We need a Cartesian training robot for vocational schools: a mobile cell where students program three straight axes to pack jars from a conveyor into trays. Lessons cover electric axes, pneumatics, sensors, RFID and PLCs, so the mechanics should be easy to see. The jars are 50 mm across and 50 mm high, with flat lids, and arrive touching each other. Trays are bought: 155 x 135 x 50 mm, 120 g, with four 58 mm pockets, 60 mm apart along the tray and 64 mm across, and an RFID tag in the side. The cell stores at least 15 empty trays, feeds them itself and sends full ones out.

It has to lift 1 kg. Give the axes at least 300 x 300 mm of travel in plan and 90 mm of lift. Lessons run slowly, but students should be able to tune the two horizontal axes up to 400 mm/s. The belt needs at least 130 mm/s. Schools have single-phase 230 V and air at 7 bar, and nobody there will grease anything. Students load trays by hand, so keep every air-driven movement under 100 N. The emergency stop must take drive power and air away but leave the controller running. It gets rolled between rooms in one piece, end first, so stay within 1.8 m long, 1.1 m wide and 2.1 m high, and under 225 kg.

We expect to sell 25 a year. It's a mid-priced product, so cost matters, but it has to survive students. We have the usual machine builder's shop: sawing, welding, sheet metal, turning and milling, assembly and wiring. Outside firms do coating, gears, castings, mouldings, printed parts, extrusions and circuit boards.

# The design

**What the jars and trays demand**

Jars arrive at 50 mm pitch, but the pockets are 60 mm apart. A tool that takes two jars at once therefore needs them parted first. Two picks then fill a tray. At 1 kg per lift, a jar may weigh 0.5 kg. A 50 mm jar in a 58 mm pocket has 4 mm of room all round, so placing needs tenths of a millimetre, not hundredths.

**Three bands on one trolley**

The conveyor runs along the front, the tray magazine stands behind it and the cabinet sits on arms at the rear. A flat queue of 15 trays would be 15 x 155 = 2.3 m long, over the limit before anything else is added, so trays stand in a tower. Its top is 1855 mm above the floor.

The cups must reach from the tray's front pockets, at y = 87, to the magazine lane at y = 351.5: 265 mm. Along the belt, the head works from x = 465 over the jars to 737.5 when it sets a tray down: 273 mm. Strokes of 370 and 400 mm cover this, with 20 mm behind a limit switch at each end.

**A bridge on two rails**

A cantilevered beam on one rail would be simpler. But the head can stand 476 mm from that rail, whose guides are 44 mm apart. The liners' 0.08 mm of play would become 0.08 x 476 / 44 = 0.9 mm at the head. The bridge therefore rests on two rails, 552 mm apart.

Both carriages must be driven. With friction of 0.2, a 100 mm carriage jams when the load is more than 100 / (2 x 0.2) = 250 mm to one side, and the bridge's middle is 276 mm away. A second motor would need a stepper board of its own, and could rack the bridge if it lost steps. One motor and a 16 mm aluminium cross shaft do the job. At 60 N per belt, the shaft's 420 mm twist by only about 0.02 mm at the pulley.

Two rails are never quite parallel. The left carriage guides, while the right one floats 0.5 mm sideways and 0.2 mm vertically either way. Slots in the left legs' feet set the rails parallel.

**Belts and guides without grease**

Ball screws would want grease. Toothed belts and polymer-lined blocks on hard-anodised rails run dry. A 20-tooth pulley of 3 mm pitch moves 60 mm a turn, so 500 mm/s is only 500 rpm and needs no reducer.

Stopping from 500 mm/s within the 20 mm behind a switch takes 0.5² / (2 x 0.02) = 6.3 m/s². With about 8 kg moving, by estimate, that is 50 N, plus some 16 N of friction when accelerating. The motor gives 120 N continuously: 1.2 N m on a 9.55 mm radius is 126 N, rounded down.

Six acetal housings carry the pulleys, each with two ball bearings. Acetal creeps under a screw head, so brass sleeves carry the clamping force through the wall.

**The lifting axis**

The cups touch a jar after 90 mm and press 4 mm further. Setting a tray down on the belt takes 96 mm, so the stroke is 100 mm. A self-locking screw of 4 mm lead would need 2250 rpm for 150 mm/s. A rack with an 18-tooth, module 0.8 pinion needs 200 rpm. The motor's 0.35 N m on 7.2 mm gives about 49 N, rated at 45. The load and ram, about 1.5 kg, weigh 15 N.

At peak torque the teeth push with 69 N, 35 mm from the motor's face. Overhung, that is 2.4 N m, or about 200 MPa in a 5 mm shaft. A bearing in the housing therefore carries the pinion's far end.

The ram has 0.2 mm of play in 58 mm liners, which gives 0.1 x 241 / 29 = 0.8 mm either way at the cups when fully down.

**Two cups for jars and trays**

Each cup seals on about 17 mm. At 0.7 bar of vacuum, two hold 2 x 227 mm² x 0.07 N/mm² = 32 N, three times the payload. The tray's middle has flat land out to 14.9 mm from its centre. At the second spot, 60 mm away, the rim leaves 12.5 mm. The 20 mm cups fit both spots, so no second tool is needed.

**Parting jars and feeding trays**

Guide rods leave 52 mm for the jars. A vee stops the first, and an air-driven wedge moves the second back to 60 mm pitch. Both act 9 to 12 mm above the belt, too low to tip a jar.

In the tower, one cylinder clamps the second tray while another pushes out the lowest. The clamp holds 16 trays, 19 N. A 20 mm bore at 2.5 bar gives 314 x 0.25 = 78 N, which also sets the pinch force. With friction of 0.2 on both sides, the clamp's rated 60 N hold 2 x 0.2 x 60 = 24 N.

The belt runs on crowned drums in self-aligning bearings, so jack bolts can track it without straining them. A 25:1 worm gearmotor turns the drum at 55 rpm, about 150 mm/s. Its 10 N m is far above the 1 to 2 N m that a full belt needs.

**Making 25 a year**

Even the pulley housings come to only 150 a year in two sizes, so no mould or press tool pays.

- The frame is sawn 25 x 25 x 3 steel tube, welded and powder coated.
- Brackets, tower, chute and cabinet are laser cut and folded, in 2 or 3 mm sheet. Such sheet is too thin for M4 threads and larger, so it gets clinch nuts. Where two bends meet at a corner, they need relief cuts.
- Carriages, motor mounts and the Z housing are milled from 6061 aluminium, and the pulley housings from acetal. Pockets have cutter radii.
- The two cylinder covers are printed in PETG.
- The belt axes' rails, slide blocks, belts, bearings, motors, cylinders, valves and sensors are bought.

**Power, air and the stop**

Two contactors cut mains and 36 V to the drives, and a valve vents the air. The PLC, the board logic and, through the boards, the encoders stay supplied from 24 V. There is no brake on Z: a relay shorts the motor's coils, and the ram should sink at under 30 mm/s, an estimate to be tested.

Two self-supporting cable chains serve the bridge and head. A conduit in open wire trays brings their cables.

**Assembly and service**

The frame is welded and coated first, then takes the equipped cabinet. The conveyor is built on the bench and lowered in before the front left leg is bolted on. Magazine, rear left leg, rails and bridge follow. The cross shaft is clamped once the bridge is square. The Z unit goes on whole, with four screws from the front. The axis belts are retensioned with set screws in the carriage ends. Wing screws free the nest and the tray clamp.

**Check against the brief**

Two needs are missed. The model that follows still lacks the gantry's guards, named below, and can't be released without them. Clear travel with held jars is short too.

- Payload 1 kg: met, with 32 N of grip and 45 N of lift. A 6.3 m/s² stop needs 1 x (9.8 + 6.3 / 0.5) = 22 N of grip at a friction of 0.5.
- Travel: met with empty cups, 370 x 400 x 100 mm, with 330 x 360 between switches. The separator's cover stands as high as the raised cups. With its slide 35 mm nearer the wedge, only 271 mm of the longer stroke would remain between cover and switch, 29 too few. As placed, it leaves 271 + 35 = 306 mm with empty cups, or 301 with 5 mm kept clear of the cover. The wedge's point is 161 mm from the slide's axis, so the cylinder's 50 N tilt the slide with 50 x 0.161 = 8 N m; it is bought for 10. With the ram up, the controller must keep the head right of x = 465 while the stems are between y = 172 and 293, and the cups off the front legs' gussets. These limits are for empty cups: a held jar or tray hangs 50 mm lower and reaches further out, so its own limits at the separator and the tray stop's cover are still to be set. A jar's extra 15 mm leave 306 - 15 = 291 mm, 9 too few, and the tray stop takes more. Both must move apart or sit lower before release.
- 400 mm/s: to be tested; the drives are sized for 500.
- Belt speed: met, about 150 mm/s against 130.
- Tray store: met, 17 against 15: (905 - 25) / 50 = 17.6.
- Full trays out: to be tested. They slide down the 11° chute only with friction under tan 11° = 0.19; otherwise its floor must be steeper.
- RFID: to be tested. The tray's side is about 27 mm from the head, whose range isn't specified.
- Size: met without the guards, 1589 long, about 944 wide with the castors swung outward, 1855 high. With them it must stay within 1800 x 1100 x 2100.
- Mass: to be checked with the guards. Without them it is about 174 kg as drawn and 200 kg by specification, which leaves them 225 - 200 = 25 kg. The castors' rating must be specified: with three bearing, 225 / 3 = 75 kg each.
- Supplies: met, 230 V and 7 bar.
- Air-driven force: met, 78 N of thrust at most with the regulator at 2.5 bar. The wedge's 25° flank turns its cylinder's 50 N into about 84 N between the jars, at a friction of 0.1. Turned up to the service unit's 6 bar, the regulator would allow 314 x 0.6 = 188 N, so its setting locks with a key, which the teacher keeps.
- No greasing: to be tested. No part is meant to be greased in use, but the liners, the dry rack and pinion and the separator's ball guide must show that they last.
- Emergency stop: to be tested on the first cell.
- Surviving students: not shown; runs into the end stops at full speed have to be tested.
- Cost: not costed.

Weak spots remain. The horizontal axes can push with 200 N and have no enclosure, so the risk assessment must cover them. The gantry needs clear guards, with doors that cut drive power when opened; their openings for belt and trays, mass and cost have to be worked out. The stepper driver's pins and ratings must be compared with its data sheet before boards are ordered.

design.py (build123d, millimetres) builds the pieces and their assembly, and ends with product, the parts list, where each made piece names the folder of its shop programs. Its other words: bodies: what moves as one, the first standing still; joins: how the copies of a body hold; joints: a tree, each at 0 in the pose drawn; loops: pins that close a linkage; couples: gears, screws, belts and cables; cables: drawn only; order: each copy with the way it comes from, and how far; show: about six seconds of the product at work; yearly: how many are made in a year; spec: the ratings, loads, sizes and flows of such a product; drives: what moves each axis; tools: tool points with their payload. Part 1 of 6:

FILE: design.py
"""XYZ Cartesian training cell: trolley, conveyor, tray magazine, three-axis gantry and control cabinet."""
from contextlib import contextmanager
from functools import cache
from math import atan2, cos, degrees, hypot, pi, radians, sin, tan

from build123d import *


# ---------------------------------------------------------------- sizes: trolley
TUBE, TUBE_WALL, TUBE_R = 25, 3, 4
FRAME_L, FRAME_W, TOP_W = 900, 810, 525
BASE_Z, TOP_Z = 100, 880
PLATE, SHEET = 3, 2  # the two sheet thicknesses, each bent on an inner radius of one thickness
HALF = TUBE / 2
REAR_Y = TOP_W - HALF  # centre of the rear uprights
TUBE_BORE, PLUG = TUBE - 2 * TUBE_WALL, 18  # the plugs are loose in the raw bore
RIVET_NUT_D, RIVET_NUT_L = 9, 14  # M6
SHELF_Z = BASE_Z + TUBE + PLATE
WHEEL_D, WHEEL_W, CASTOR_TRAIL = 75, 24, 26
RATING_AT, RATING_SIZE, RATING_T = (834, 163), (62, 100), 1
DECK_Y, DECK_Z, DECK_INSET = (243, 497), 950, 4
PANEL_X, PANEL_W, PANEL_H = 18, 240, 243

# ---------------------------------------------------------------- sizes: gantry
RAIL_X = (310, 862)  # centres of the two X rails
LEG_H, LEG_W, LEG_SPREAD, LEG_DEEP, LEG_GUSSET = 230, 76, 210, 25, 67
LEG_SCREWS = [(-26, 14), (26, 14)]
LEG_FOOT, LEG_SET = (123, 16), 1.5  # bolt of an A leg, from its centre line and its face; its slot sets the rails parallel
CHEEK_HOLES = [(34, 15), (179, 25)]  # in an A leg's cheeks: up the slant, and from the face
LEG_PLATE = (76, 110, 8)
FRONT_RAIL_SCREWS, REAR_RAIL_SCREWS = (82, 100), (34, 50)  # from the face of a leg; one plate serves both ends
RAIL_Z = TOP_Z + LEG_H + LEG_PLATE[2]
X_STROKE, Y_STROKE, Z_STROKE = 370, 400, 100
SWITCH_Y = 20  # a limit switch trips this far before the hard stop; from 500 mm/s the bridge stands within 13
CARRIAGE_L, CARRIAGE_T, CARRIAGE_HALF = 100, 8, 39
X_RAIL_L, Y_RAIL_L = X_STROKE + CARRIAGE_L, Y_STROKE + CARRIAGE_L
X_RAIL_START = 72
BRIDGE_Y, BRIDGE_Z, HEAD_X = 310, 1226, 688
# A belt axis is drawn with x across the rail, y along it and z up from its base; the Y axis is wider by Y_WIDER a side.
Y_WIDER, RAIL_HALF, RAIL_H = 15, 20, 32
GUIDE_D, GUIDE_X, GUIDE_Z = 10, 22, 30
X_PORT, Y_PORT, PORT_Z = 9, 20, 7  # screw ports
SIDE_SLOT_Z, BACK_SLOT_X = 9, 10
SLOT_MOUTH, SLOT_LIP, SLOT_W, SLOT_DEEP = 6, 2, 11, 7.5  # slot 6 for M5 nuts
DECK_OF_CARRIAGE = 40  # underside of a carriage
BLOCK_L, BLOCK_Y, BLOCK_SCREW_X = 28, 36, 33
LINER_BORE, FLOAT_ACROSS, FLOAT_UP = 10.08, 0.5, 0.2  # the right X carriage floats by so much either way
PULLEY_TEETH, BELT_PITCH, PULLEY_D, BELT_W, BELT_T = 20, 3, 18.4, 15, 1.2  # HTD 3M
PULLEY_Y, PULLEY_Z = 24, DECK_OF_CARRIAGE - BELT_T - PULLEY_D / 2
CLAMP_Y, CLAMP_SCREW_X, CLAMP_PIN_Y, CLAMP_T, CLAMP_GAP, CLAMP_GROOVE = 34.5, 10.5, 6.5, 6, BELT_W + 0.6, (15.4, 2, 1.2)
CLAMP_TEETH, CLAMP_SET, CLAMP_PIN = 6, BELT_PITCH / 2, (3, 12)  # each clamp slides half a pitch either way to tension the belt
HOUSING_WALL, PULLEY_ROOM, BELT_SLOT, SEAT_D, SHAFT_WAY = 10, (34, 28, 5.5), (21, 5), 18.91, 14  # a 698 bearing is 0.09 tight in the acetal, and 0.03 when warm and damp
SLEEVE, SLEEVE_HEAD, SLEEVE_HOLE = (4.3, 6), (7.6, 1), 6.1  # brass carries the screws' force through a housing's wall
HOUSING_L, HOUSING_H, COVER_T, X_HOUSING_HALF, Y_HOUSING_HALF = 46, 48, 6, 35, 45
COVER_SCREWS, COVER_NOTCH = [(x, z) for x in (-29, 29) for z in (7, 41)], (10, 4)
DOWEL, HOUSING_DOWELS = (4, 12), [(x, HOUSING_H / 2) for x in (-23, 23)]  # ISO 2338 m6 in reamed holes
SHAFT_D, SHAFT_FLAT, BEARING_X, SHAFT_OUT, SET_SCREW_X = 8, 3.5, 26, 58, 12.5
FLAT_L, CROSS_D, CROSS_SPIGOT, PILOT_PLAY = 2 * SET_SCREW_X + 8, 16, 13, 0.05
BEARING_FIT, DRUM_PRESS, SLIP_FIT, CAP_GRIP = 0.011, 0.02, 0.02, 0.09  # interference or play on the diameter; k6 at the drum bearings
POST_T, MOTOR_FACE, FLANGE_T, COUPLING_X, COUPLING_L, COUPLING_HUB = 14, 86, 10, 47, 30, 11
SPIDER_BORE = 7  # the motor's shaft reaches into it
POST_ROW, POST_SCREW_Z, POST_DOWEL_Z = 10, (16, 32), (6, 42)  # the row of holes in the post's end
NEMA23, NEMA23_HOLES, NEMA23_PILOT, NEMA23_SHAFT, NEMA23_L = 56, 47.14, 38.1, 6.35, 100
NEMA17, NEMA17_HOLES, NEMA17_PILOT, NEMA17_SHAFT, NEMA17_L = 42, 31, 22, 5, 62
FOOT_T = BRIDGE_Z - Y_HOUSING_HALF - RAIL_Z - HOUSING_H
FOOT_NOTCH = (14, 27, 5)  # half width, start and radius; a key reaches the belt clamp through it
FOOT_DOWN, FOOT_UP = [(-21, 32), (21, 32)], [(-15, 15), (15, 15)]  # screws into the carriage and the housing
BRIDGE_X = RAIL_X[0] + (HOUSING_L + COVER_T) / 2  # where the Y rail starts
BRIDGE_BACK = BRIDGE_Y + HOUSING_H / 2
CHAIN_H, CHAIN_PITCH, CHAIN_Z = 20, 24, 1278  # CHAIN_Z: underside of the upper runs
CHAIN_BEND, CHAIN_PLAY, CHAIN_BACK = 5, 4, 0.5  # five hinges make the half turn; degrees that each can go further, and past straight
CHAIN_TURN = 180 / CHAIN_BEND
CHAIN_DROP = CHAIN_PITCH * sum(sin(radians(k * CHAIN_TURN)) for k in range(CHAIN_BEND))
X_CHAIN_W, X_UPPER, X_LOWER = 50, 12, 6
Y_CHAIN_W, Y_UPPER, Y_LOWER = 30, 19, 4
X_CHAIN_AT, Y_CHAIN_AT = (345, 410), (340, 358)  # ends of the upper runs
CHAIN_SCREWS, CHAIN_FLOOR = (6, 17), 3  # from a chain's end

# The Z unit is drawn from the middle of the Y carriage's face, with the axes of the cell.
Z_HOUSING, Z_OVERRUN = (60, 46, 70), 3  # the ram's hard stops lie so far beyond its stroke
Z_SCREWS = [(x, z) for x in (-24.5, 24.5) for z in (-20, 20)]
Z_BACK_SCREWS, Z_BACK_SINK = [(x, 0) for x, _ in Z_SCREWS[::2]], (9, 4.5)  # they hold the head bracket on the housing, with their heads in the carriage
Z_RAIL_L = Z_STROKE + Z_HOUSING[2] + 2 * Z_OVERRUN
RAM_Z = -Z_HOUSING[2] / 2 - Z_OVERRUN  # the rail's lower end
Z_GUIDE, Z_GUIDE_X, Z_GUIDE_Y, Z_WEB = 8, 11, -10, 3
LINER_L, LINER_X, LINER_DEEP, LINER_R, LINER_PLAY = 58, (10, 19), 16, 3.5, 0.1
RAIL_WAY, RACK_WAY, PINION_ROOM = (32, 13.5), (13, 18.5), (18, 37)  # widths and depths
MODULE, PINION_TEETH, RACK, BACKLASH = 0.8, 18, 10, 0.08
RACK_SCREWS = [(0, Z_RAIL_L / 2 + z) for z in (-70, 0, 70)]  # from behind, through the rail's web
RACK_BACK = Z_GUIDE_Y + Z_GUIDE / 2 - Z_WEB
PINION_Y = RACK_BACK - RACK + MODULE - MODULE * PINION_TEETH / 2
PINION_HUB, PINION_HUB_D, PINION_SET, PINION_BORE_L = 23, 12, 13, 19
PINION_COLLAR, PINION_BEARING, PINION_SEAT, PINION_FIT = (7, 2), (5, 11, 5), 6, 0.004  # a 685 bearing carries the pinion's far end on a k5 journal
Z_FLANGE_T, Z_FLANGE_SCREWS, Z_FLANGE_DOWELS, Z_DOWEL_IN = 5, [(-41, -28), (-41, 28)], [(-10, -28), (-10, 28)], 7
Z_DOWEL_SLOT = (DOWEL[0] + SLIP_FIT + 1, DOWEL[0] + SLIP_FIT)  # length and width; the upper dowel only keeps the plate from turning
Z_END, Z_END_SCREWS = (50, 23, 16), [(-Z_GUIDE_X, Z_GUIDE_Y), (Z_GUIDE_X, Z_GUIDE_Y)]
TOOL_FACE, TOOL_SCREW_X, TOOL_Z, STEM_Y, STEM_PITCH = -26, 18, -68, -66, 60
TOOL_HALF = 40  # at both ends of Y the tool bracket passes inside the X housings and rails
Z_SWITCH_Y = -39  # under the housing, 1 from the tool bracket
HEAD_TOP, HANGER_X, HANGER_Y = 80, (12, 48), 93
HANGER_SCREWS, EJECTOR_SCREWS = [(20, 74), (40, 74)], [(-18, 14), (-18, 50)]

# ---------------------------------------------------------------- sizes: conveyor
BEAM_W, BEAM_H, BEAM_SLOT_Z = 20, 40, 10  # stock profile 20 x 40, slot 6
CONVEYOR_Y, CONVEYOR_Z, INNER_W = 119, 918, 142  # centre line, and the room between the beams
OUTER = INNER_W / 2 + BEAM_W  # outer face of a beam from the centre line
DRUM_X, DRUM_D, BAND_W, BAND_T, DRUM_SHAFT = (-160, 965), 50, 138, 2, 15
DRUM_BEARING, END_BORE, DRUM_BORE = (35, 14), 24, 16  # ISO 15 size 2202
DRUM_SEAT = (DRUM_BEARING[0], DRUM_BEARING[1] + 0.5)  # the bearing slides in its H7 seat, with end float
END_R, END_BLOCK, END_LAP, END_LAP_T, END_SCREW = 26, 35, 65, 5, 57
JACK_GAP, JACK_HEAD, JACK_L = 9, 3.5, 12  # take-up at the idler: 5.5 of slack to fit the belt, which is 0.5 % of stretch
BEAM_X = (DRUM_X[0] + END_BLOCK + JACK_GAP, DRUM_X[1] - END_BLOCK)
BED_SCREWS_X = (0, 400, 780)
BRACKET_X, BRACKET_REACH = (60, 645), 16
BELT_Z = CONVEYOR_Z + DRUM_D / 2 + BAND_T
REDUCER_Y, REDUCER_BORE, REDUCER_BOLTS, WORM_OFFSET, TORQUE_T = 272, 14, 23, 30, 5  # size 30 worm reducer
KEY, KEY_DEEP, END_TAP, CROWN_L = (5, 30), 3, 13, 35  # DIN 6885 A 5 x 5
ROD_D, GUIDE_ROD_X, GUIDE_ROD_Y, GUIDE_ROD_Z = 10, (-215, 420), 31, 980
GUIDE_POST_X, GUIDE_ARM_L = (-68, 172), 86
STATION_X, STATION_Z, STATION_LEGS, STATION_WINDOW = (430, 745), 985, (444, 612), 625
JAR_STOP_SCREWS = [(x, y) for x in (440, 548) for y in (-59, 59)]
JAR_RAIL_Z, JAR_RAIL_SCREWS = 954, (459, 505, 517, 563)  # jars are stopped and parted 9 to 12 above the belt, too low to tip them
JAR_RAIL_POSTS, SKIRT, SKIRT_STEP = [(580, y) for y in (-59, 59)], (30, 20), 590  # the front skirt is shallower beyond its step
TRAY_GUIDE, TRAY_GUIDE_SCREWS, GUIDE_LEAD, GUIDE_PLAY = (120, 15, 30), (-20, 30), (2, 5), 2
BACK_GUIDE_L, BACK_GUIDE_SCREWS = 140, (-59, 59)
TRAY, TRAY_AT, POCKET_D, POCKET_Y, POCKET_FLOOR = (155, 135, 50), 818, 58, 32, 12
JAR_D, JAR_H, JAR_X, STOP_X = 50, 50, 495, 785  # where the first jar and the front of the tray come to rest
SIDE_PLATE_X, EXIT_GUIDE_X = 728, 846
COMPACT, COMPACT_L, COMPACT_HOLES, COMPACT_STROKE, TOOL_PLATE_T = 36, 52, 11, 15, 8  # ISO 21287, 20 bore
SEPARATOR_AT, SEPARATOR_FEET = (385, 190, 1092), [(444, 202), (462, 202)]
SEPARATOR_STROKE, SLIDE_END, TABLE_L, TABLE_LOW, TABLE_SCREWS = 40, 4, 34, -30, [(-12, 22), (12, 22)]
WEDGE_ANGLE, WEDGE_W, JAR_PLAY = 25, 13, 0.5
STOP_AT, STOP_FEET = (830, 252, 1034), [(796, 266), (812, 266)]
SENSOR_AT, LENS_Y = (644, 207, 1004), -13  # the beam meets the tray's rear wall 4 under its rim and 8 from its end
RFID_X = 690
CHUTE_Z, CHUTE_W, CHUTE_FALL, CHUTE_START, CHUTE_FLOOR_L, CHUTE_LIP = 853, 210, 11, (95, 73), 378, 42
CHUTE_STUB_L, CHUTE_BOLT_X, CHUTE_BOLT_OFF, CHUTE_PLAY = 74, 35, 3.5, 1  # the bolts stand off the middle of their stubs

# ---------------------------------------------------------------- sizes: magazine
TOWER_AT, TOWER = (68, 272), (187, 148, 905)
STACK_W, LANE_W = TRAY[1] + 2, TRAY[1] + 4  # clear widths: a tray leaves the tower into a lane that is wider on both sides
LANE_Y = TOWER_AT[1] + TOWER[1] - STACK_W / 2
BUFFER, GRIP_PAD, BLOCKER_SEAT_T = (20, 3), (20, 3), 10
EXIT_H, SLIT_Z, SLIT_W = 95, (498, 885), 7  # heights in the tower, from the deck
GATE_LOW, GATE_DROP, BELOW_RODS = 80, 6, 20  # the rods' tops stand at 25
INSERT_FRONT, INSERT_SIDE, INSERT_Z = (24, 163), (29, 124), (200, 424, 564, 816)
INSERT_TOP = 900
TOWER_FEET = (30, 157)
GATE_TOP, GUARD_Y, GUARD_Z = 576, (105, 490), (1005, 1418)
LANE_X, LANE_H, LANE_SCREW = (263, 775), 50, (290, 25)
LANE_ROD_D, LANE_ROD_L, LANE_ROD_Y, LANE_ROD_Z, LANE_ROD_X = 12, 646, 45, 969, 73
NEST_X = LANE_ROD_X + LANE_ROD_L - PLATE
NEST_SCREWS = [(x, y) for x in (21, 47) for y in (-45, 0, 45)]
COMB_SCREWS = [(18, -22), (18, 22)]
PUSH_AT, PUSH_STROKE, PUSHER_X, PUSHER_T = (320, 447, 1005), 170, 77, 5  # ISO 6432, 20 bore; the nest ends the stroke, for trays 154 to 157 long
PUSH_FEET = [(-18, -14), (-18, 14)]
BLOCKER_Z, BLOCKER_SCREWS = 1050, [(x, z) for x in (-32, 32) for z in (42, 68)]
LEVEL_SENSOR_AT, JAR_SENSOR_AT = (110, 1200), (298, CONVEYOR_Y + 5.5, 1071)
JAR_BRACKET_SCREWS, CLIP_AT = (170, 203), (253, 1080)

# ---------------------------------------------------------------- sizes: cabinet
CABINET_AT, CABINET = (120, 527, 255), (700, 273, 605)
ARM_X = (CABINET_AT[0] + HALF, CABINET_AT[0] + CABINET[0] - HALF)
ARM_BOLTS_Y = (600, 740)
CONSOLE_W, CONSOLE_H, CONSOLE_LIP, CONSOLE_SLOPE = 410, 240, 25, 53
CONSOLE_TOP = CABINET[1] - (CONSOLE_H - CONSOLE_LIP) / tan(radians(CONSOLE_SLOPE))
DOOR_SWING, LOCK_AT, KEEPER = 188, (670, 302), (60, 17)
DOOR_T, DOOR_GAP, HINGE_Z, HINGE_Y = 18, 2, (100, 505), (-14, 8)
BACK_BOLTS = [(x, z) for x in (22, 678) for z in (22, 575)]
SPACER_L, DIN_Z, DUCT_Z, DIN_L = 20, (505, 335), (420, 245), 600
BOARD, BOARD_T, BOARD_X, BOARD_Z, BOARD_LIFT = (110, 80), 1.6, (175, 350, 525), 150, 9
BOARD_TERMINALS = {"supply": (25, 32), "control": (-25, 32), "motor": (20, -32), "encoder": (-20, -32)}
BOARD_HOLES = [(x * (BOARD[0] / 2 - 4), y * (BOARD[1] / 2 - 4)) for x in (-1, 1) for y in (-1, 1)]
MODULES = {  # width, height and depth
    "Breaker": (36, 85, 76), "Logic supply": (40, 124, 120), "Motor supply": (86, 124, 132), "Contactor": (45, 78, 96),
    "Inverter": (72, 130, 128), "PLC": (155, 100, 80), "Safety relay": (23, 100, 116), "Network switch": (45, 100, 88),
    "Sensor master": (45, 110, 100), "Terminal strip": (108, 56, 46), "Shorting relay": (27, 78, 80),
}
GLAND_X, GLAND_Y = (250, 295, 340, 385, 600), 70
PANEL_CUT, PANEL_AT, BUTTON_D = (197, 141), (130, 130), 22.3  # 7 inch panel and 22 mm buttons
KEY_NOTCH, LOCK_HOLE = (3.2, 24.1), (22.5, 20.2)  # EN 60947-5-1 key notch, and the lock's cut-out with two flats
FILTER_CUT, FILTERS_AT, SEAL_W, SEAL_SQUEEZE = 92, [(140, 95), (140, 515)], 5, 1  # the seal is squeezed by a third
STOP_BUTTON_AT, BUTTONS_AT = (345, 205), [(290, 70), (345, 70)]
ISOLATOR_AT, LIGHT_AT, LIGHT_BOLT = (102, 105), (365, 78), 19
LIGHT_D, POLE_D, POLE_L, TIER_H = 60, 22, 378, 52
WIRE_TRAY_AT, WIRE_TRAY_L, RISER_X, RISER_Z, RISER_L = (58, 462), 800, (112, 768), 305, 500
RISER_TAB, BOND_X, GROMMET_HOLE, AIR_HOLE_AT = 18, 150, 14, (60, 175)
VALVES_AT, REGULATOR_AT, AIR_UNIT_BOLTS = [(160, 132), (105, 40)], (130, 175), [(25, 44), (223, 44)]
VALVE_ROWS, VALVE_PORT_X, VALVE_TOP, VALVE_PORT_L, FLOW_CONTROL_L = (10.5, -10.5), (-6, -28), 38, 6, 20
FLOOR_STUD, DOOR_STUD, BOND_HOLE = (60, 200), (60, 60), (60, 50)  # earth points

CLEAR = {3: 3.4, 4: 4.5, 5: 5.5, 6: 6.6, 8: 9, 10: 11}
PITCH = {3: 0.5, 4: 0.7, 5: 0.8, 6: 1, 8: 1.25, 10: 1.5}
STEEL, DC01, GALVANISED, STAINLESS = "mild steel S235", "steel DC01", "galvanised steel DX51D", "stainless steel 304"
ALUMINIUM, PROFILE, ACETAL = "aluminium 6061-T6", "aluminium 6063-T6", "acetal (POM)"
BLUE, GREY, BLACK = "#0a62ad paint", "#d3d8db paint", "#1c1c1e paint"
BLACK_PLASTIC, GREY_PLASTIC = "#1b1b1d plastic", "#8d9094 plastic"
BRIGHT, BLACK_ANODISED, HARD_ANODISED = "aluminium", "#1c1c1e anodised aluminium", "#8a8683 anodised aluminium"

X, Y, Z, O = Vector(1, 0, 0), Vector(0, 1, 0), Vector(0, 0, 1), Vector(0, 0, 0)
CUT = Mode.SUBTRACT


# ---------------------------------------------------------------- features, used inside a BuildPart
def plane(origin=O, z=Z, x=None):
    """A work plane. Left to itself its x is the cell's x, or y where the plane faces along x."""
    z = Vector(z)
    return Plane(Vector(origin), x or (Y if abs(z.X) > 0.9 else X), z)


def front(y=0):
    """The work plane with coordinates (x, z); it is extruded toward -y."""
    return plane((0, y, 0), -Y)


def side(x=0):
    """The work plane with coordinates (y, z); it is extruded toward +x."""
    return plane((x, 0, 0), X)


def level(z=0):
    return plane((0, 0, z))


def outline(*corners):
    """A sketch through corners (x, y) or (x, y, radius)."""
    with BuildSketch() as sketch:
        with BuildLine():
            Polyline(*[c[:2] for c in corners], close=True)
        make_face()
        for radius in sorted({c[2] for c in corners if len(c) > 2}):
            spots = [Vector(*c[:2]) for c in corners if c[2:] == (radius,)]
            fillet([v for v in sketch.vertices() if any((Vector(v) - s).length < 1e-4 for s in spots)], radius)
    return sketch.sketch


def both_sides(*corners):
    """The corners of a right half, followed by their mirror images."""
    return [*corners, *[(-c[0], *c[1:]) for c in reversed(corners) if c[0]]]


def rect(x0, x1, y0, y1, radius=0):
    with BuildSketch() as sketch:
        with Locations(((x0 + x1) / 2, (y0 + y1) / 2)):
            if radius:
                RectangleRounded(abs(x1 - x0), abs(y1 - y0), radius)
            else:
                Rectangle(abs(x1 - x0), abs(y1 - y0))
    return sketch.sketch


def slot(a, b, width):
    with BuildSketch() as sketch:
        with Locations(((a[0] + b[0]) / 2, (a[1] + b[1]) / 2)):
            SlotCenterToCenter(hypot(b[0] - a[0], b[1] - a[1]), width, rotation=degrees(atan2(b[1] - a[1], b[0] - a[0])))
    return sketch.sketch


def circles(d, *centres):
    with BuildSketch() as sketch:
        with Locations(*centres or [(0, 0)]):
            Circle(d / 2)
    return sketch.sketch


def hexagon(across_flats):
    with BuildSketch() as sketch:
        RegularPolygon(across_flats / 2, 6, major_radius=False)
    return sketch.sketch


def with_flats(d, across):
    with BuildSketch() as sketch:
        Circle(d / 2)
        Rectangle(across, 2 * d, mode=Mode.INTERSECT)
    return sketch.sketch


def pad(on, sketch, depth, mode=Mode.ADD):
    """Extrudes a sketch from a work plane; a negative depth goes behind it."""
    extrude(on * sketch, amount=abs(depth), dir=on.z_dir * (1 if depth > 0 else -1), mode=mode)


def pocket(on, sketch, depth):
    pad(on, sketch, depth, CUT)


def holes(on, d, centres, depth):
    pad(on, circles(d, *centres), depth, CUT)


def countersinks(on, d, centres):
    """Seats for ISO 10642 heads."""
    for centre in centres:
        turned(plane(on.from_local_coords(centre), on.z_dir, on.x_dir), [(0, 0), (1.12 * d, 0), (0, -1.12 * d)], CUT)


def turned(on, profile, mode=Mode.ADD):
    """Revolves a profile of (radius, height) about the plane's normal."""
    revolve(on * (Plane.XZ * outline(*profile)), Axis(on.origin, on.z_dir), mode=mode)


def fold(a, b, out, up, t, flange, angle=90, relief=None, ears=0, corner=0):
    """An edge flange on a sheet wall. a and b end the outside corner, the wall runs out to it and the flange folds toward up.
    flange is its length, or its corners as (along the edge, from the edge), listed from b round to a."""
    a, b = Vector(a), Vector(b)
    along, width, turn = (b - a).normalized(), (b - a).length, radians(angle)
    back, relief = 2 * t * tan(turn / 2), t if relief is None else relief
    way, inward = out * cos(turn) + up * sin(turn), up * cos(turn) - out * sin(turn)
    extrude(Plane(a, along, along.cross(-out)) * rect(-relief, width + relief, 0, back), amount=t, dir=up, mode=CUT)
    section = Plane(a - out * back, along, along.cross(up)) * rect(0, width, 0, t)
    revolve(section, Axis(a - out * back + up * 2 * t, out.cross(up)), angle)
    if not isinstance(flange, list):
        tip = (corner,) if corner else ()
        flange = [(width + ears, back), (width + ears, flange, *tip), (-ears, flange, *tip), (-ears, back)]
    root = [p for p in [(0, back), (width, back)] if not any(abs(q[1] - back) < 1e-6 and abs(q[0] - width / 2) >= width / 2 - 1e-6 and (q[0] > width / 2) == (p[0] > 0) for q in flange)]
    start, end = [p for p in root if p[0] > 0], [p for p in root if p[0] == 0]
    extrude(Plane(a, along, along.cross(way)) * outline(*start, *flange, *end), amount=t, dir=inward)


# ---------------------------------------------------------------- the list of pieces
PIECES = {}


def made(name, material, finish, **more):
    """Enters a piece that the shop makes."""
    PIECES[name] = {"folder": name.lower().replace(" ", "_"), "material": material, "finish": finish, **more}
    return cache


def bought(name, sold_as, finish=None, grams=None, **more):
    """Enters a piece that is bought."""
    PIECES[name] = {"bought": sold_as, **({"finish": finish} if finish else {}), **({"grams": grams} if grams else {}), **more}
    return cache


def thread(d, start, end, male=False, pitch=None):
    return {"male": male, "d": d, "pitch": pitch or PITCH[d], "from": list(start), "to": list(end)}


# Sheet is too thin for a thread from M4 up: it has nuts and studs pressed in, before it is coated.
NUT_M4, NUT_M5, STUD, STANDOFF = "Clinch nut M4", "Clinch nut M5", "Earth stud", "Standoff"
PRESS_HOLE, PRESSED = {NUT_M4: 5.4, NUT_M5: 6.4, STUD: 5, STANDOFF: 4.2}, {}


def pressed_in(piece, part, on, centres, depth):
    """The hole goes from the plane through the sheet. A nut sits at its far end, the head of a stud at its near one."""
    PRESSED.setdefault(piece, []).append((part, on, centres, depth))


def press_holes(piece):
    for part, on, centres, depth in PRESSED[piece]:
        holes(on, PRESS_HOLE[part], centres, depth)


# ---------------------------------------------------------------- standard parts
HEADS = {"Cap screw": "ISO4762", "Button screw": "ISO7380", "Countersunk screw": "ISO10642", "Hex bolt": "ISO4017", "Set screw": "ISO4026"}
CAP, BUTTON, SUNK, HEX, SET = HEADS
KEY_SIZE = {3: 2, 4: 2.5, 5: 3, 6: 4}


@cache
def make_screw(kind, d, length):
    head = {
        CAP: [({3: 2.75, 4: 3.5, 5: 4.25, 6: 5}[d], 0), ({3: 2.75, 4: 3.5, 5: 4.25, 6: 5}[d], d), (0, d)],
        BUTTON: [({3: 2.85, 4: 3.8, 5: 4.75, 6: 5.25}[d], 0), (0.85 * d, 0.22 * d), (0.42 * d, 0.55 * d), (0, 0.55 * d)],
        SUNK: [(1.12 * d, 0), (0, 0)],
    }.get(kind, [(0, 0)])
    with BuildPart() as screw:
        turned(level(), [(0, -length), (d / 2, -length), (d / 2, -0.62 * d if kind == SUNK else 0), *head])
        if kind == HEX:
            pad(level(), hexagon({5: 8, 6: 10}[d]), {5: 3.5, 6: 4}[d])
        else:
            pocket(level(head[-1][1]), hexagon(d / 2 if kind == SET else KEY_SIZE[d]), -0.35 * d)
    return screw.part


def ring(bore, outside, height):
    with BuildPart() as part:
        pad(level(), circles(outside), height)
        holes(level(), bore, [(0, 0)], height)
    return part.part


def nut(d, across_flats, height):
    with BuildPart() as part:
        pad(level(), hexagon(across_flats), height)
        holes(level(), d, [(0, 0)], height)
    return part.part


@bought("Washer M5", "ISO7089 M5")
def make_washer_m5():
    return ring(5.3, 10, 1)


LOCK_WASHERS = {4: (4.4, 7.6, 1.8), 5: (5.3, 9, 0.6)}  # bore, outside and thickness as tightened; under screws too short to keep their preload


@bought("Lock washer M4", "wedge lock washer M4, glued pair, 4.4 x 7.6 x 1.8", "zinc steel", 0.4, material="alloy steel 42CrMo4")
def make_lock_washer_m4():
    return ring(*LOCK_WASHERS[4])


@bought("Lock washer M5", "serrated conical lock washer M5, 5.3 x 9 x 0.6", "zinc steel", 0.2, material="spring steel")
def make_lock_washer_m5():
    return ring(*LOCK_WASHERS[5])


def clinch_nut(d, shank, outside):
    with BuildPart() as part:
        turned(level(), [(d / 2, -0.9), (shank / 2, -0.9), (shank / 2, 0), (outside / 2, 0), (outside / 2, 2), (d / 2, 2)])
    return part.part


@bought(NUT_M4, "CLINCH M4")
def make_clinch_nut_m4():
    return clinch_nut(4, PRESS_HOLE[NUT_M4], 7.9)


@bought(NUT_M5, "CLINCH M5")
def make_clinch_nut_m5():
    return clinch_nut(5, PRESS_HOLE[NUT_M5], 8.7)


@bought(STUD, "STUD M5x10")
def make_earth_stud():
    with BuildPart() as stud:
        turned(level(), [(0, 0), (2.5, 0), (2.5, 9.4), (1.9, 10), (0, 10)])
    return stud.part


@bought("Earth nut", "ISO4032 M5")
def make_earth_nut():
    return nut(5, 8, 4.7)


@bought("Rivet nut", "rivet nut M6, steel, knurled, small countersunk head", "zinc steel", 3, threads=[thread(6, (0, 0, -6), (0, 0, -RIVET_NUT_L))])
def make_rivet_nut():
    """Setting it raises a bead behind the wall; it is drawn without"""
    r = RIVET_NUT_D / 2
    with BuildPart() as part:
        turned(level(), [(3.3, 0), (r + 0.5, 0), (r, -0.5), (r, -RIVET_NUT_L), (3, -RIVET_NUT_L), (3, -6), (3.3, -6)])
    return part.part


def rubber_pad(d, h):
    with BuildPart() as part:
        turned(level(), [(0, 0), (d / 2, 0), (0.42 * d, -h), (0, -h)])
    return part.part


@bought("Nest buffer", "FOOT 20x3")
def make_nest_buffer():
    return rubber_pad(*BUFFER)


@bought("Grip pad", "FOOT 20x3")
def make_grip_pad():
    return rubber_pad(*GRIP_PAD)


def dowel(d, length):
    with BuildPart() as pin:
        pad(level(), circles(d), length)
    return pin.part


@bought("Dowel", "ISO2338 4x12")
def make_dowel():
    return dowel(*DOWEL)


@bought("Clamp pin", "ISO2338 3x12")
def make_clamp_pin():
    return dowel(*CLAMP_PIN)


@bought("Rod nut", "ISO4035 M8")
def make_rod_nut():
    return nut(8, 13, 4)


@bought("Stem nut", "ISO4035 M14x1")
def make_stem_nut():
    return nut(14, 21, 7)


@bought("Wing screw", "wing screw DIN 316 M5x12", "zinc steel", 6, threads=[thread(5, O, (0, 0, -12), male=True)])
def make_wing_screw():
    with BuildPart() as screw:
        turned(level(), [(0, -12), (2.5, -12), (2.5, 0), (5, 0), (4, 6), (0, 6)])
        pad(front(1), outline(*both_sides((3, 1), (12, 6, 2), (10, 13, 2), (3, 5))), 2)
    return screw.part


@bought("Slot nut", "slot nut 6, M5, with spring ball", "zinc steel", 4, threads=[thread(5, (0, 0, -SLOT_LIP), (0, 0, -7))])
def make_slot_nut():
    """Drawn from the face of its profile; the slot runs along x. The ball that keeps it where it is set is left out"""
    with BuildPart() as part:
        pad(level(-SLOT_LIP), rect(-6, 6, -5.3, 5.3, 1), -5)
        holes(level(), 5, [(0, 0)], -8)
    return part.part


@bought("Pulley bearing inner", "BEARING 698")
def make_pulley_bearing_inner():
    return ring(8, 11.5, 6)


@bought("Pulley bearing outer", "BEARING 698")
def make_pulley_bearing_outer():
    return ring(11.6, 19, 6)


SELF_ALIGNING = "self-aligning ball bearing 2202-2RS, 15 x 35 x 14"


@bought("Drum bearing inner", SELF_ALIGNING, "steel", 20, material="bearing steel 100Cr6")
def make_drum_bearing_inner():
    """It tilts by 1.5 degrees, so a drum's two end plates may stand 4 out of line, as they do when the belt is tracked.."""
    return ring(DRUM_SHAFT, 20.4, DRUM_BEARING[1])


@bought("Drum bearing outer", SELF_ALIGNING, "steel", 38, material="bearing steel 100Cr6")
def make_drum_bearing_outer():
    return ring(20.5, *DRUM_BEARING)


@bought("Pinion bearing inner", "BEARING 685")
def make_pinion_bearing_inner():
    return ring(PINION_BEARING[0], 7, PINION_BEARING[2])


@bought("Pinion bearing outer", "BEARING 685")
def make_pinion_bearing_outer():
    return ring(7.1, *PINION_BEARING[1:])


def blanking_cap(bore):
    """It grips by ribs, which are drawn as a plain skirt"""
    r = (bore + CAP_GRIP) / 2
    with BuildPart() as cap:
        turned(level(), [(0, 0), (r, 0), (r, -2.8), (r - 1.2, -2.8), (r - 1.2, -1), (0, -1)])
    return cap.part


@bought("Housing cap", "blanking cap 19", BLACK_PLASTIC, 0.5, material="LDPE")
def make_housing_cap():
    return blanking_cap(SEAT_D)


@bought("End plate cap", "blanking cap 24", BLACK_PLASTIC, 0.7, material="LDPE")
def make_end_plate_cap():
    return blanking_cap(END_BORE)


@bought("Grommet", "rubber grommet 9 x 14 for a 3 mm wall", "black rubber", 1, material="rubber")
def make_grommet():
    """z = 0 is the wall's face.."""
    r = GROMMET_HOLE / 2
    with BuildPart() as grommet:
        turned(level(), [(4.5, 2), (r, 2), (r + 1, 0), (r, 0), (r, -PLATE), (r + 1, -PLATE), (r, -PLATE - 2), (4.5, -PLATE - 2)])
    return grommet.part


# ---------------------------------------------------------------- trolley
def on_tube(x, off, face):
    """The work plane on a face of a tube, at a distance along it and off its middle."""
    return plane(X * x + face.cross(X) * off + face * HALF, face)


def tube(length, mitres=(False, False), rivet_nuts=(), drilled=()):
    """Square tube along x. A mitre's long side is at -y. Holes go through one wall."""
    with BuildPart() as part:
        pad(side(), rect(-HALF, HALF, -HALF, HALF, TUBE_R), length)
        pocket(side(), rect(-TUBE_BORE / 2, TUBE_BORE / 2, -TUBE_BORE / 2, TUBE_BORE / 2, TUBE_R - TUBE_WALL), length)
        for mitred, end, way in zip(mitres, (0, length), (1, -1)):
            if mitred:
                pocket(level(-TUBE), outline((end - way, -HALF - 1), (end + way * (TUBE + 1), HALF + 1), (end - way, HALF + 1)), 2 * TUBE)
        for spot in rivet_nuts:
            r = RIVET_NUT_D / 2
            turned(on_tube(*spot), [(0, 0), (r + 0.5, 0), (r, -0.5), (r, -TUBE_WALL - 1), (0, -TUBE_WALL - 1)], CUT)
        for d, *spot in drilled:
            holes(on_tube(*spot), d, [(0, 0)], -TUBE_WALL - 1)
    return part.part


INNER_L = FRAME_L - 2 * TUBE
A_LEG_BOLTS = [RAIL_X[0] - LEG_FOOT[0], RAIL_X[0] + LEG_FOOT[0]]
BRACKET_BOLT_Y = CONVEYOR_Y - OUTER - BRACKET_REACH
RIVET_NUTS = {
    "Cabinet rail": [(BOND_X - TUBE, 0, -Y)],
    "Top front rail": [(x, LEG_FOOT[1] - HALF, Z) for x in A_LEG_BOLTS] + [(x, BRACKET_BOLT_Y - HALF, Z) for x in BRACKET_X],
    "Top rear rail": [(FRAME_L - x, LEG_FOOT[1] - HALF, Z) for x in A_LEG_BOLTS],
    "Top middle rail": [(x - TUBE, 0, Z) for x in BRACKET_X],
    "Chute stub": [(CHUTE_BOLT_X, -CHUTE_BOLT_OFF, Z)],
    "Cabinet arm": [(y - TOP_W, 0, -Y) for y in ARM_BOLTS_Y],
}


@made("Front post", STEEL, BLUE)
def make_front_post():
    return tube(TOP_Z - TUBE - BASE_Z)


@made("Rear post", STEEL, BLUE)
def make_rear_post():
    return tube(TOP_Z - BASE_Z - 2 * TUBE)


@made("Long rail", STEEL, BLUE)
def make_long_rail():
    return tube(INNER_L)


@made("Cabinet rail", STEEL, BLUE)
def make_cabinet_rail():
    return tube(INNER_L, rivet_nuts=RIVET_NUTS["Cabinet rail"])


@made("Base side rail", STEEL, BLUE)
def make_base_side_rail():
    return tube(FRAME_W - TUBE, drilled=[(CLEAR[10], FRAME_W - TUBE - PLUG / 2, 0, -Z)])


@made("Top front rail", STEEL, BLUE)
def make_top_front_rail():
    return tube(FRAME_L, (True, True), RIVET_NUTS["Top front rail"])


@made("Top rear rail", STEEL, BLUE)
def make_top_rear_rail():
    return tube(FRAME_L, (True, True), RIVET_NUTS["Top rear rail"])


@made("Top side rail", STEEL, BLUE)
def make_top_side_rail():
    return tube(TOP_W, (True, True))


@made("Top middle rail", STEEL, BLUE)
def make_top_middle_rail():
    return tube(INNER_L, rivet_nuts=RIVET_NUTS["Top middle rail"])


@made("Chute stub", STEEL, BLUE)
def make_chute_stub():
    """Two of them carry the chute: 250 N on its tip put 36 MPa in each."""
    return tube(CHUTE_STUB_L, rivet_nuts=RIVET_NUTS["Chute stub"])


@bought("Tube cap", "ribbed insert for square tube 25 x 3", BLACK_PLASTIC, 4, material="LDPE")
def make_tube_cap():
    """Closes a stub; x = 0 is the tube's end. Its ribs are drawn as a plain skirt"""
    r = (TUBE_BORE + CAP_GRIP) / 2
    with BuildPart() as cap:
        pad(side(), rect(-HALF, HALF, -HALF, HALF, TUBE_R), 3)
        pad(side(), rect(-r, r, -r, r, TUBE_R - TUBE_WALL), -10)
        pocket(side(), rect(1.5 - r, r - 1.5, 1.5 - r, r - 1.5), -10)
    return cap.part


@made("Cabinet arm", STEEL, BLUE)
def make_cabinet_arm():
    return tube(FRAME_W - TOP_W, (False, True), RIVET_NUTS["Cabinet arm"])


@made("Cabinet post", STEEL, BLUE)
def make_cabinet_post():
    return tube(CABINET_AT[2] - BASE_Z - TUBE, (False, True))


@made("Castor plug", STEEL, BLUE)
def make_castor_plug():
    with BuildPart() as plug:
        pad(side(-PLUG / 2), rect(-PLUG / 2, PLUG / 2, -PLUG / 2, PLUG / 2, TUBE_R - TUBE_WALL), PLUG)
        holes(side(-PLUG / 2), 10, [(0, 0)], PLUG)
    return plug.part


@made("Rear castor plug", STEEL, BLUE)
def make_rear_castor_plug():
    with BuildPart() as plug:
        pad(side(-PLUG / 2), rect(-PLUG / 2, PLUG / 2, -PLUG / 2, PLUG / 2, TUBE_R - TUBE_WALL), PLUG)
        holes(level(-PLUG / 2), 10, [(0, 0)], PLUG)
    return plug.part


RATING_SCREWS = [(x * (RATING_SIZE[0] / 2 - 5), y * (RATING_SIZE[1] / 2 - 5)) for x in (-1, 1) for y in (-1, 1)]
WIRE_TRAY_TABS = (150, 650)
pressed_in("Shelf", NUT_M4, level(PLATE), [(WIRE_TRAY_AT[0] + x, WIRE_TRAY_AT[1] + RISER_TAB) for x in WIRE_TRAY_TABS], -PLATE)


@made("Shelf", STEEL, BLUE)
def make_shelf():
    edge, notch = TUBE_R, TUBE + 1
    with BuildPart() as shelf:
        pad(level(), rect(edge, FRAME_L - edge, edge, TOP_W - edge), PLATE)
        for x in (0, FRAME_L - notch):
            for y in (0, TOP_W - notch):
                pocket(level(), rect(x, x + notch, y, y + notch), PLATE)
        holes(level(), 3, [(RATING_AT[0] + x, RATING_AT[1] + y) for x, y in RATING_SCREWS], PLATE)
        press_holes("Shelf")
    return shelf.part


@made("Rating plate", "aluminium 5052-H32", BRIGHT)
def make_rating_plate():
    w, h = RATING_SIZE
    with BuildPart() as plate:
        pad(level(), rect(-w / 2, w / 2, -h / 2, h / 2, 2), RATING_T)
        holes(level(), CLEAR[3], RATING_SCREWS, RATING_T)
    return plate.part


DECK_SCREWS = [
    *[(TOWER_AT[0] + x, y) for x in TOWER_FEET for y in (TOWER_AT[1] - 15, TOWER_AT[1] + TOWER[1] + 18)],
    *[(LANE_SCREW[0], LANE_Y + y * LANE_SCREW[1]) for y in (-1, 1)],
    *[(NEST_X + x, LANE_Y + y) for x, y in NEST_SCREWS],
    *[(LANE_ROD_X + x, LANE_Y + y) for x, y in COMB_SCREWS],
    *[(PUSH_AT[0] + x, PUSH_AT[1] + y) for x, y in PUSH_FEET],
    *STOP_FEET,
]
pressed_in("Deck", NUT_M5, level(), DECK_SCREWS, -PLATE)


@made("Deck", STEEL, BLUE)
def make_deck():
    """The table of the magazine; z = 0 is its top."""
    x0, x1, (y0, y1), bend = DECK_INSET, FRAME_L - DECK_INSET, DECK_Y, 2 * PLATE
    with BuildPart() as deck:
        pad(level(), rect(x0, x1, y0, y1), -PLATE)
        for y, out in ((y0, -Y), (y1, Y)):
            fold((x0 + bend, y, 0), (x1 - bend, y, 0), out, -Z, PLATE, 40, relief=bend)
        for x, out in ((x0, -X), (x1, X)):
            fold((x, y0 + bend, 0), (x, y1 - bend, 0), out, -Z, PLATE, DECK_Z - TOP_Z, relief=bend, ears=PLATE)
        press_holes("Deck")
    return deck.part


VALVE_SCREWS, REGULATOR_SCREWS = (-48, 48), (-28, 28)
pressed_in("Air panel", NUT_M4, side(PLATE), [(y + dy, z) for y, z in VALVES_AT for dy in VALVE_SCREWS] + [(REGULATOR_AT[0] + dy, REGULATOR_AT[1]) for dy in REGULATOR_SCREWS], -PLATE)


@made("Air panel", STEEL, BLUE)
def make_air_panel():
    with BuildPart() as panel:
        pad(side(), outline((0, 0), (PANEL_W, 0, 18), (PANEL_W, PANEL_H), (0, PANEL_H)), PLATE)
        press_holes("Air panel")
        holes(side(), CLEAR[6], AIR_UNIT_BOLTS, PLATE)
        holes(side(), GROMMET_HOLE, [AIR_HOLE_AT], PLATE)  # the air passes from the service unit to the valves
    return panel.part


CASTOR = "swivel castor 75 with total brake, stem M10"
AXLE = (CASTOR_TRAIL, WHEEL_D / 2 - BASE_Z)


@bought("Castor fork", CASTOR, "zinc steel", 260, threads=[thread(10, O, (0, 0, 17), male=True)])
def make_castor_fork():
    cheek = WHEEL_W / 2 + 3
    with BuildPart() as fork:
        turned(level(), [(0, 17), (5, 17), (5, 0), (17, 0), (22, -5), (22, -12), (19, -14), (0, -14)])
        pad(front(cheek + 2), outline((-20, -14), (40, -14), (40, -34), (AXLE[0] + 11, AXLE[1] - 11, 9), (AXLE[0] - 10, AXLE[1] - 11, 9), (-20, -26)), 2 * cheek + 4)
        pocket(level(-17), rect(-30, 60, -cheek, cheek), -BASE_Z)
        pad(front(cheek + 5), circles(10, AXLE), 2 * cheek + 10)
    return fork.part


@bought("Castor wheel", CASTOR, "#55575a rubber", 110, material="PP")
def make_castor_wheel():
    r, w = WHEEL_D / 2, WHEEL_W / 2
    with BuildPart() as wheel:
        turned(front(), [(5.05, -w - 2), (10, -w - 2), (13, -w + 4), (r - 11, -w + 4), (r - 9, -w), (r, -w, 6), (r, w, 6), (r - 9, w), (r - 11, w - 4), (13, w - 4), (10, w + 2), (5.05, w + 2)])
    return wheel.part


@bought("Castor pedal", CASTOR, BLACK_PLASTIC, 25, material="PA6")
def make_castor_pedal():
    with BuildPart() as pedal:
        pad(front(15), outline((40, -14), (52, -8), (74, -10, 3), (76, -24, 3), (66, -26), (58, -20), (40, -22)), 30)
    return pedal.part


# ---------------------------------------------------------------- gantry legs
for leg in ("Window leg", "A leg"):
    pressed_in(leg, NUT_M5, level(LEG_H), LEG_SCREWS, -PLATE)


def leg_top(name):
    """The top flange of a leg, with the nuts for its plate."""
    reach = LEG_W / 2 - 2 * PLATE
    fold((-reach, 0, LEG_H), (reach, 0, LEG_H), Z, Y, PLATE, 26, relief=3 * PLATE, ears=2.5)
    press_holes(name)


@made("Window leg", STEEL, BLUE)
def make_window_leg():
    edge, bend = LEG_W / 2, 2 * PLATE
    with BuildPart() as leg:
        pad(front(), rect(-edge, edge, 0, LEG_H), -PLATE)
        pocket(front(), rect(-25, 25, 25, 203, 13), -PLATE)
        for way in (-1, 1):
            cheek = [(LEG_H, bend), (LEG_H, LEG_GUSSET), (LEG_H - 60, LEG_DEEP), (0, LEG_DEEP)]
            fold((way * edge, 0, 0), (way * edge, 0, LEG_H - bend), X * way, Y, PLATE, cheek, relief=bend)
        leg_top("Window leg")
    return leg.part


@made("A leg", STEEL, BLUE)
def make_a_leg():
    foot, top = LEG_SPREAD / 2, LEG_W / 2
    lean, slant = atan2(foot - top, LEG_H), hypot(foot - top, LEG_H)
    with BuildPart() as leg:
        pad(front(), outline(*both_sides((foot, 0), (top, LEG_H))), -PLATE)
        pocket(front(), outline((60, 0), (8, 182, 6), (-8, 182, 6), (-60, 0)), -PLATE)
        for way in (-1, 1):
            rise, out = Vector(-way * sin(lean), 0, cos(lean)), Vector(way * cos(lean), 0, sin(lean))
            heel, run = Vector(way * foot, 0, 0), slant - 19
            cheek = [(run, LEG_GUSSET), (run - 70, LEG_DEEP), (-8, LEG_DEEP), (-8, 9), (0, 9)]
            fold(heel + rise * 9, heel + rise * (9 + run), out, Y, PLATE, cheek, relief=12)
            for up, y in CHEEK_HOLES:
                holes(plane(heel + rise * (9 + up) + Y * y, out, Y), CLEAR[5], [(0, 0)], -PLATE)
            corner = Vector(way * (foot - PLATE / cos(lean)), 0, 0)
            fold(corner + Y * 9, corner + Y * LEG_DEEP, -rise, out, PLATE, 32, angle=90 - degrees(lean), relief=0, corner=4)
            pocket(level(), Pos(way * LEG_FOOT[0], LEG_FOOT[1]) * slot((-LEG_SET, 0), (LEG_SET, 0), CLEAR[6]), PLATE)
        leg_top("A leg")
    return leg.part


@made("Leg plate", ALUMINIUM, BRIGHT)
def make_leg_plate():
    w, length, t = LEG_PLATE
    with BuildPart() as plate:
        pad(level(), rect(-w / 2, w / 2, 0, length, 2), t)
        holes(level(), CLEAR[5], LEG_SCREWS + [(0, y) for y in FRONT_RAIL_SCREWS + REAR_RAIL_SCREWS], t)
        countersinks(level(t), 5, LEG_SCREWS)
    return plate.part

# ---------------------------------------------------------------- belt axes
def t_slot():
    """The section of a slot that opens toward -y at the origin."""
    return outline(*both_sides((SLOT_MOUTH / 2, -1), (SLOT_MOUTH / 2, SLOT_LIP), (SLOT_W / 2, SLOT_LIP), (SLOT_W / 2, SLOT_DEEP, 0.4)))


def guide_rail(length, wider, port, base_slots):
    """A hollow rail with two round guides. The belt comes back inside it."""
    half, box = RAIL_HALF + wider, RAIL_HALF + wider - 6
    with BuildPart() as rail:
        with BuildSketch(Plane.XZ):
            add(outline(*both_sides((half, 0, 1), (half, 18, 1), (box, 18), (box, GUIDE_Z - 2), (GUIDE_X + wider, GUIDE_Z - 2), (GUIDE_X + wider, RAIL_H))))
            with Locations((-GUIDE_X - wider, GUIDE_Z), (GUIDE_X + wider, GUIDE_Z)):
                Circle(GUIDE_D / 2)
            add(rect(4 - box, box - 4, 11, RAIL_H - 3, 2), mode=CUT)
            with Locations(*[(x, 0) for x in base_slots], Location((half, SIDE_SLOT_Z), 90), Location((-half, SIDE_SLOT_Z), -90)):
                add(t_slot(), mode=CUT)
            with Locations((-port, PORT_Z), (port, PORT_Z)):
                Circle((4 - PITCH[4]) / 2, mode=CUT)
        extrude(amount=-length)
        for y, depth in ((0, -14), (length, 14)):
            holes(front(y), 4, [(-port, PORT_Z), (port, PORT_Z)], depth)
    return rail.part


def rail_threads(length, port):
    return [thread(4, (x, y, PORT_Z), (x, y + deep, PORT_Z)) for x in (-port, port) for y, deep in ((0, 14), (length, -14))]


# The rails come from the maker of the slide blocks, sized to their liners, cut to length and tapped.
@bought("X rail", "double guide rail 10-40 for dry-running slide blocks, hard anodised, 470 long", "#b9b9b7 anodised aluminium", 770, material=PROFILE, threads=rail_threads(X_RAIL_L, X_PORT))
def make_x_rail():
    return guide_rail(X_RAIL_L, 0, X_PORT, [0])


@bought("Y rail", "double guide rail 10-80 for dry-running slide blocks, hard anodised, 500 long", HARD_ANODISED, 1290, material=PROFILE, threads=rail_threads(Y_RAIL_L, Y_PORT))
def make_y_rail():
    return guide_rail(Y_RAIL_L, Y_WIDER, Y_PORT, [-BACK_SLOT_X, BACK_SLOT_X])


BELT_RUNS = [PULLEY_Z + way * (PULLEY_D + BELT_T) / 2 for way in (-1, 1)]


def pulley_housing(half, port, foot_screws=()):
    """y = 0 meets the rail's end. Inside."""
    centre, (w, h, r), reach = [(PULLEY_Y, PULLEY_Z)], PULLEY_ROOM, (BELT_SLOT[0] - BELT_SLOT[1]) / 2
    with BuildPart() as housing:
        pad(level(), rect(-half, half, 0, HOUSING_L), HOUSING_H)
        pocket(front(HOUSING_L), Pos(0, PULLEY_Z) * rect(-w / 2, w / 2, -h / 2, h / 2, r), HOUSING_L - HOUSING_WALL)
        for z in BELT_RUNS:
            pocket(front(), slot((-reach, z), (reach, z), BELT_SLOT[1]), -HOUSING_WALL)
        holes(side(-half), SHAFT_WAY, centre, 2 * half)
        for way in (-1, 1):
            holes(side(way * half), SEAT_D, centre, way * (BEARING_X - half))  # seats for 698 bearings
            turned(plane((way * half, PULLEY_Y, PULLEY_Z), X * way), [(0, 0), (SEAT_D / 2 + 0.5, 0), (0, -SEAT_D / 2 - 0.5)], CUT)
            if foot_screws:
                holes(side(way * half), 5, foot_screws, -way * 12.6)
        ports = [(-port, PORT_Z), (port, PORT_Z)]
        holes(front(), SLEEVE_HOLE, ports, -HOUSING_L)
        holes(front(HOUSING_L), 8, ports, HOUSING_L - HOUSING_WALL)
        holes(front(HOUSING_L), 4, COVER_SCREWS, 13)
        holes(front(HOUSING_L), DOWEL[0], HOUSING_DOWELS, DOWEL[1] / 2 + 0.5)
    return housing.part


@made("X housing", ACETAL, BLACK_PLASTIC)
def make_x_housing():
    return pulley_housing(X_HOUSING_HALF, X_PORT)


@made("Y housing", ACETAL, BLACK_PLASTIC)
def make_y_housing():
    return pulley_housing(Y_HOUSING_HALF, Y_PORT, [((HOUSING_L + COVER_T) / 2 + x, HOUSING_H / 2 - y) for x, y in FOOT_UP])


@bought("Housing sleeve", "headed compression limiter for M4, 6 x 10", "brass", 1.5, material="brass C360")
def make_housing_sleeve():
    """Stands on the rail's end and is as long as the wall under its head, so the screw stays tight when the acetal creeps.."""
    with BuildPart() as sleeve:
        pad(level(), circles(SLEEVE[1]), HOUSING_WALL)
        pad(level(HOUSING_WALL), circles(SLEEVE_HEAD[0]), SLEEVE_HEAD[1])
        holes(level(), SLEEVE[0], [(0, 0)], HOUSING_WALL + SLEEVE_HEAD[1])
    return sleeve.part


def housing_cover(half):
    with BuildPart() as cover:
        pad(front(), rect(-half, half, 0, HOUSING_H), -COVER_T)
        pocket(front(), rect(-COVER_NOTCH[0] / 2, COVER_NOTCH[0] / 2, -COVER_NOTCH[1], COVER_NOTCH[1], 1), -COVER_T)
        holes(front(), CLEAR[4], COVER_SCREWS, -COVER_T)
        countersinks(plane((0, COVER_T, 0), Y), 4, [(x, -z) for x, z in COVER_SCREWS])
    return cover.part


@made("X cover", ACETAL, BLACK_PLASTIC)
def make_x_cover():
    return housing_cover(X_HOUSING_HALF)


@made("Y cover", ACETAL, BLACK_PLASTIC)
def make_y_cover():
    return housing_cover(Y_HOUSING_HALF)


def pulley_shaft(left, right):
    """Along x from the middle of the belt, with a flat for the pulley's set screw."""
    r, edge = (SHAFT_D - SLIP_FIT) / 2, 0.5
    with BuildPart() as shaft:
        turned(side(), [(0, -left), (r - edge, -left), (r, edge - left), (r, right - edge), (r - edge, right), (0, right)])
        pocket(level(-r), rect(-FLAT_L / 2, FLAT_L / 2, SHAFT_FLAT, SHAFT_D), 2 * r)
    return shaft.part


@made("Idler shaft", "stainless steel 303", "stainless steel")
def make_idler_shaft():
    return pulley_shaft(BEARING_X + 6, BEARING_X + 6)


@made("Drive shaft", "stainless steel 303", "stainless steel")
def make_drive_shaft():
    return pulley_shaft(SHAFT_OUT, BEARING_X + 6)


@made("Through shaft", "stainless steel 303", "stainless steel")
def make_through_shaft():
    return pulley_shaft(SHAFT_OUT, SHAFT_OUT)


CROSS_L = RAIL_X[1] - RAIL_X[0] - 2 * (COUPLING_X + COUPLING_L - COUPLING_HUB)


@made("Cross shaft", ALUMINIUM, BRIGHT)
def make_cross_shaft():
    r, end, shoulder = SHAFT_D / 2, CROSS_L / 2, CROSS_L / 2 - CROSS_SPIGOT
    with BuildPart() as shaft:
        half = [(r - 0.5, end), (r, end - 0.5), (r, shoulder + 1), (r + 1, shoulder), (CROSS_D / 2 - 0.5, shoulder), (CROSS_D / 2, shoulder - 0.5)]
        turned(side(), [(0, end), *half, *[(radius, -x) for radius, x in reversed(half)], (0, -end)])
    return shaft.part


@bought("Pulley", "timing pulley HTD 3M, 20 teeth, 15 wide, bore 8", BRIGHT, 14, material=ALUMINIUM, threads=[thread(3, (SET_SCREW_X, 8, 0), (SET_SCREW_X, 4, 0))])
def make_pulley():
    face = BELT_W / 2 + 1
    with BuildPart() as pulley:
        with BuildSketch(side(-face)):
            Circle(PULLEY_D / 2)
            with PolarLocations(PULLEY_D / 2 - 0.3, PULLEY_TEETH):
                Circle(0.9, mode=CUT)
        extrude(amount=2 * face)
        pad(side(-face), circles(23), -1)
        pad(side(face), circles(23), 1)
        pad(side(face), circles(16), 7)
        holes(side(-20), SHAFT_D, [(0, 0)], 40)
        holes(front(9), 3, [(SET_SCREW_X, 0)], 9)
    return pulley.part


def endless(length, d, t, width):
    """A belt round two wheels of diameter d, at y = 0 and y = length."""
    with BuildPart() as belt:
        pad(side(-width / 2), slot((0, 0), (length, 0), d + 2 * t), width)
        pocket(side(-width / 2), slot((0, 0), (length, 0), d), width)
    return belt.part


# An axis belt is an open length with teeth, whose ends lie in the two clamps; it is drawn as a smooth loop
@bought("X belt", "toothed belt HTD 3M-15, polyurethane with steel cord", "#e4e4e0 plastic", 35, material="TPU")
def make_x_belt():
    return endless(X_RAIL_L + 2 * PULLEY_Y, PULLEY_D, BELT_T, BELT_W)


@bought("Y belt", "toothed belt HTD 3M-15, polyurethane with steel cord, bridge", "#e4e4e0 plastic", 37, material="TPU")
def make_y_belt():
    return endless(Y_RAIL_L + 2 * PULLEY_Y, PULLEY_D, BELT_T, BELT_W)


SLIDE_BLOCK = "slide block for a 10 mm round guide, with dry-running liner"
FLOATING_BLOCK = "floating slide block for a 10 mm round guide, with dry-running liner"
BLOCK_TOP, BLOCK_SCREW = DECK_OF_CARRIAGE - GUIDE_Z, BLOCK_SCREW_X - GUIDE_X
BLOCK_THREAD = [thread(4, (BLOCK_SCREW, 0, BLOCK_TOP), (BLOCK_SCREW, 0, -BLOCK_TOP))]


def slide_block():
    """Drawn from the middle of the guide, open toward -x."""
    with BuildPart() as block:
        pad(front(BLOCK_L / 2), rect(-5, CARRIAGE_HALF - GUIDE_X, -BLOCK_TOP, BLOCK_TOP, 1), BLOCK_L)
        holes(front(BLOCK_L / 2), 13, [(0, 0)], BLOCK_L)
        holes(level(BLOCK_TOP), 4, [(BLOCK_SCREW, 0)], -2 * BLOCK_TOP)
        holes(level(), 4, [(0, 0)], -BLOCK_TOP)
    return block.part


def slide_liner(bore):
    with BuildPart() as liner:
        pad(front(BLOCK_L / 2), circles(13), BLOCK_L)
        pad(level(), circles(4), -8)  # the spigot that keeps it in its block
        pocket(front(BLOCK_L / 2), bore, BLOCK_L)
        pocket(front(BLOCK_L / 2), rect(-8, -4, -7, 7), BLOCK_L)
    return liner.part


@bought("Slide block", SLIDE_BLOCK, "#c9ccd0 paint", 24, material=ALUMINIUM, threads=BLOCK_THREAD)
def make_slide_block():
    return slide_block()


@bought("Slide liner", SLIDE_BLOCK, "#3a3a3c plastic", 2, material=ACETAL)
def make_slide_liner():
    return slide_liner(circles(LINER_BORE))


@bought("Floating block", FLOATING_BLOCK, "#c9ccd0 paint", 24, material=ALUMINIUM, threads=BLOCK_THREAD)
def make_floating_block():
    return slide_block()


@bought("Floating liner", FLOATING_BLOCK, "#3a3a3c plastic", 2, material=ACETAL)
def make_floating_liner():
    """Takes up what the two X rails are out of parallel, and half a degree of twist between them."""
    off = FLOAT_ACROSS - FLOAT_UP
    return slide_liner(slot((-off, 0), (off, 0), GUIDE_D + 2 * FLOAT_UP))


# Two set screws in each end of a carriage push the pins of a clamp inward, which tensions the belt
CLAMP_HOLES, CLAMP_PINS = ([(x * CLAMP_SCREW_X, y) for x in (-1, 1)] for y in (0, CLAMP_PIN_Y))
CLAMP_SCREWS = [(x, way * CLAMP_Y) for x, _ in CLAMP_HOLES for way in (-1, 1)]
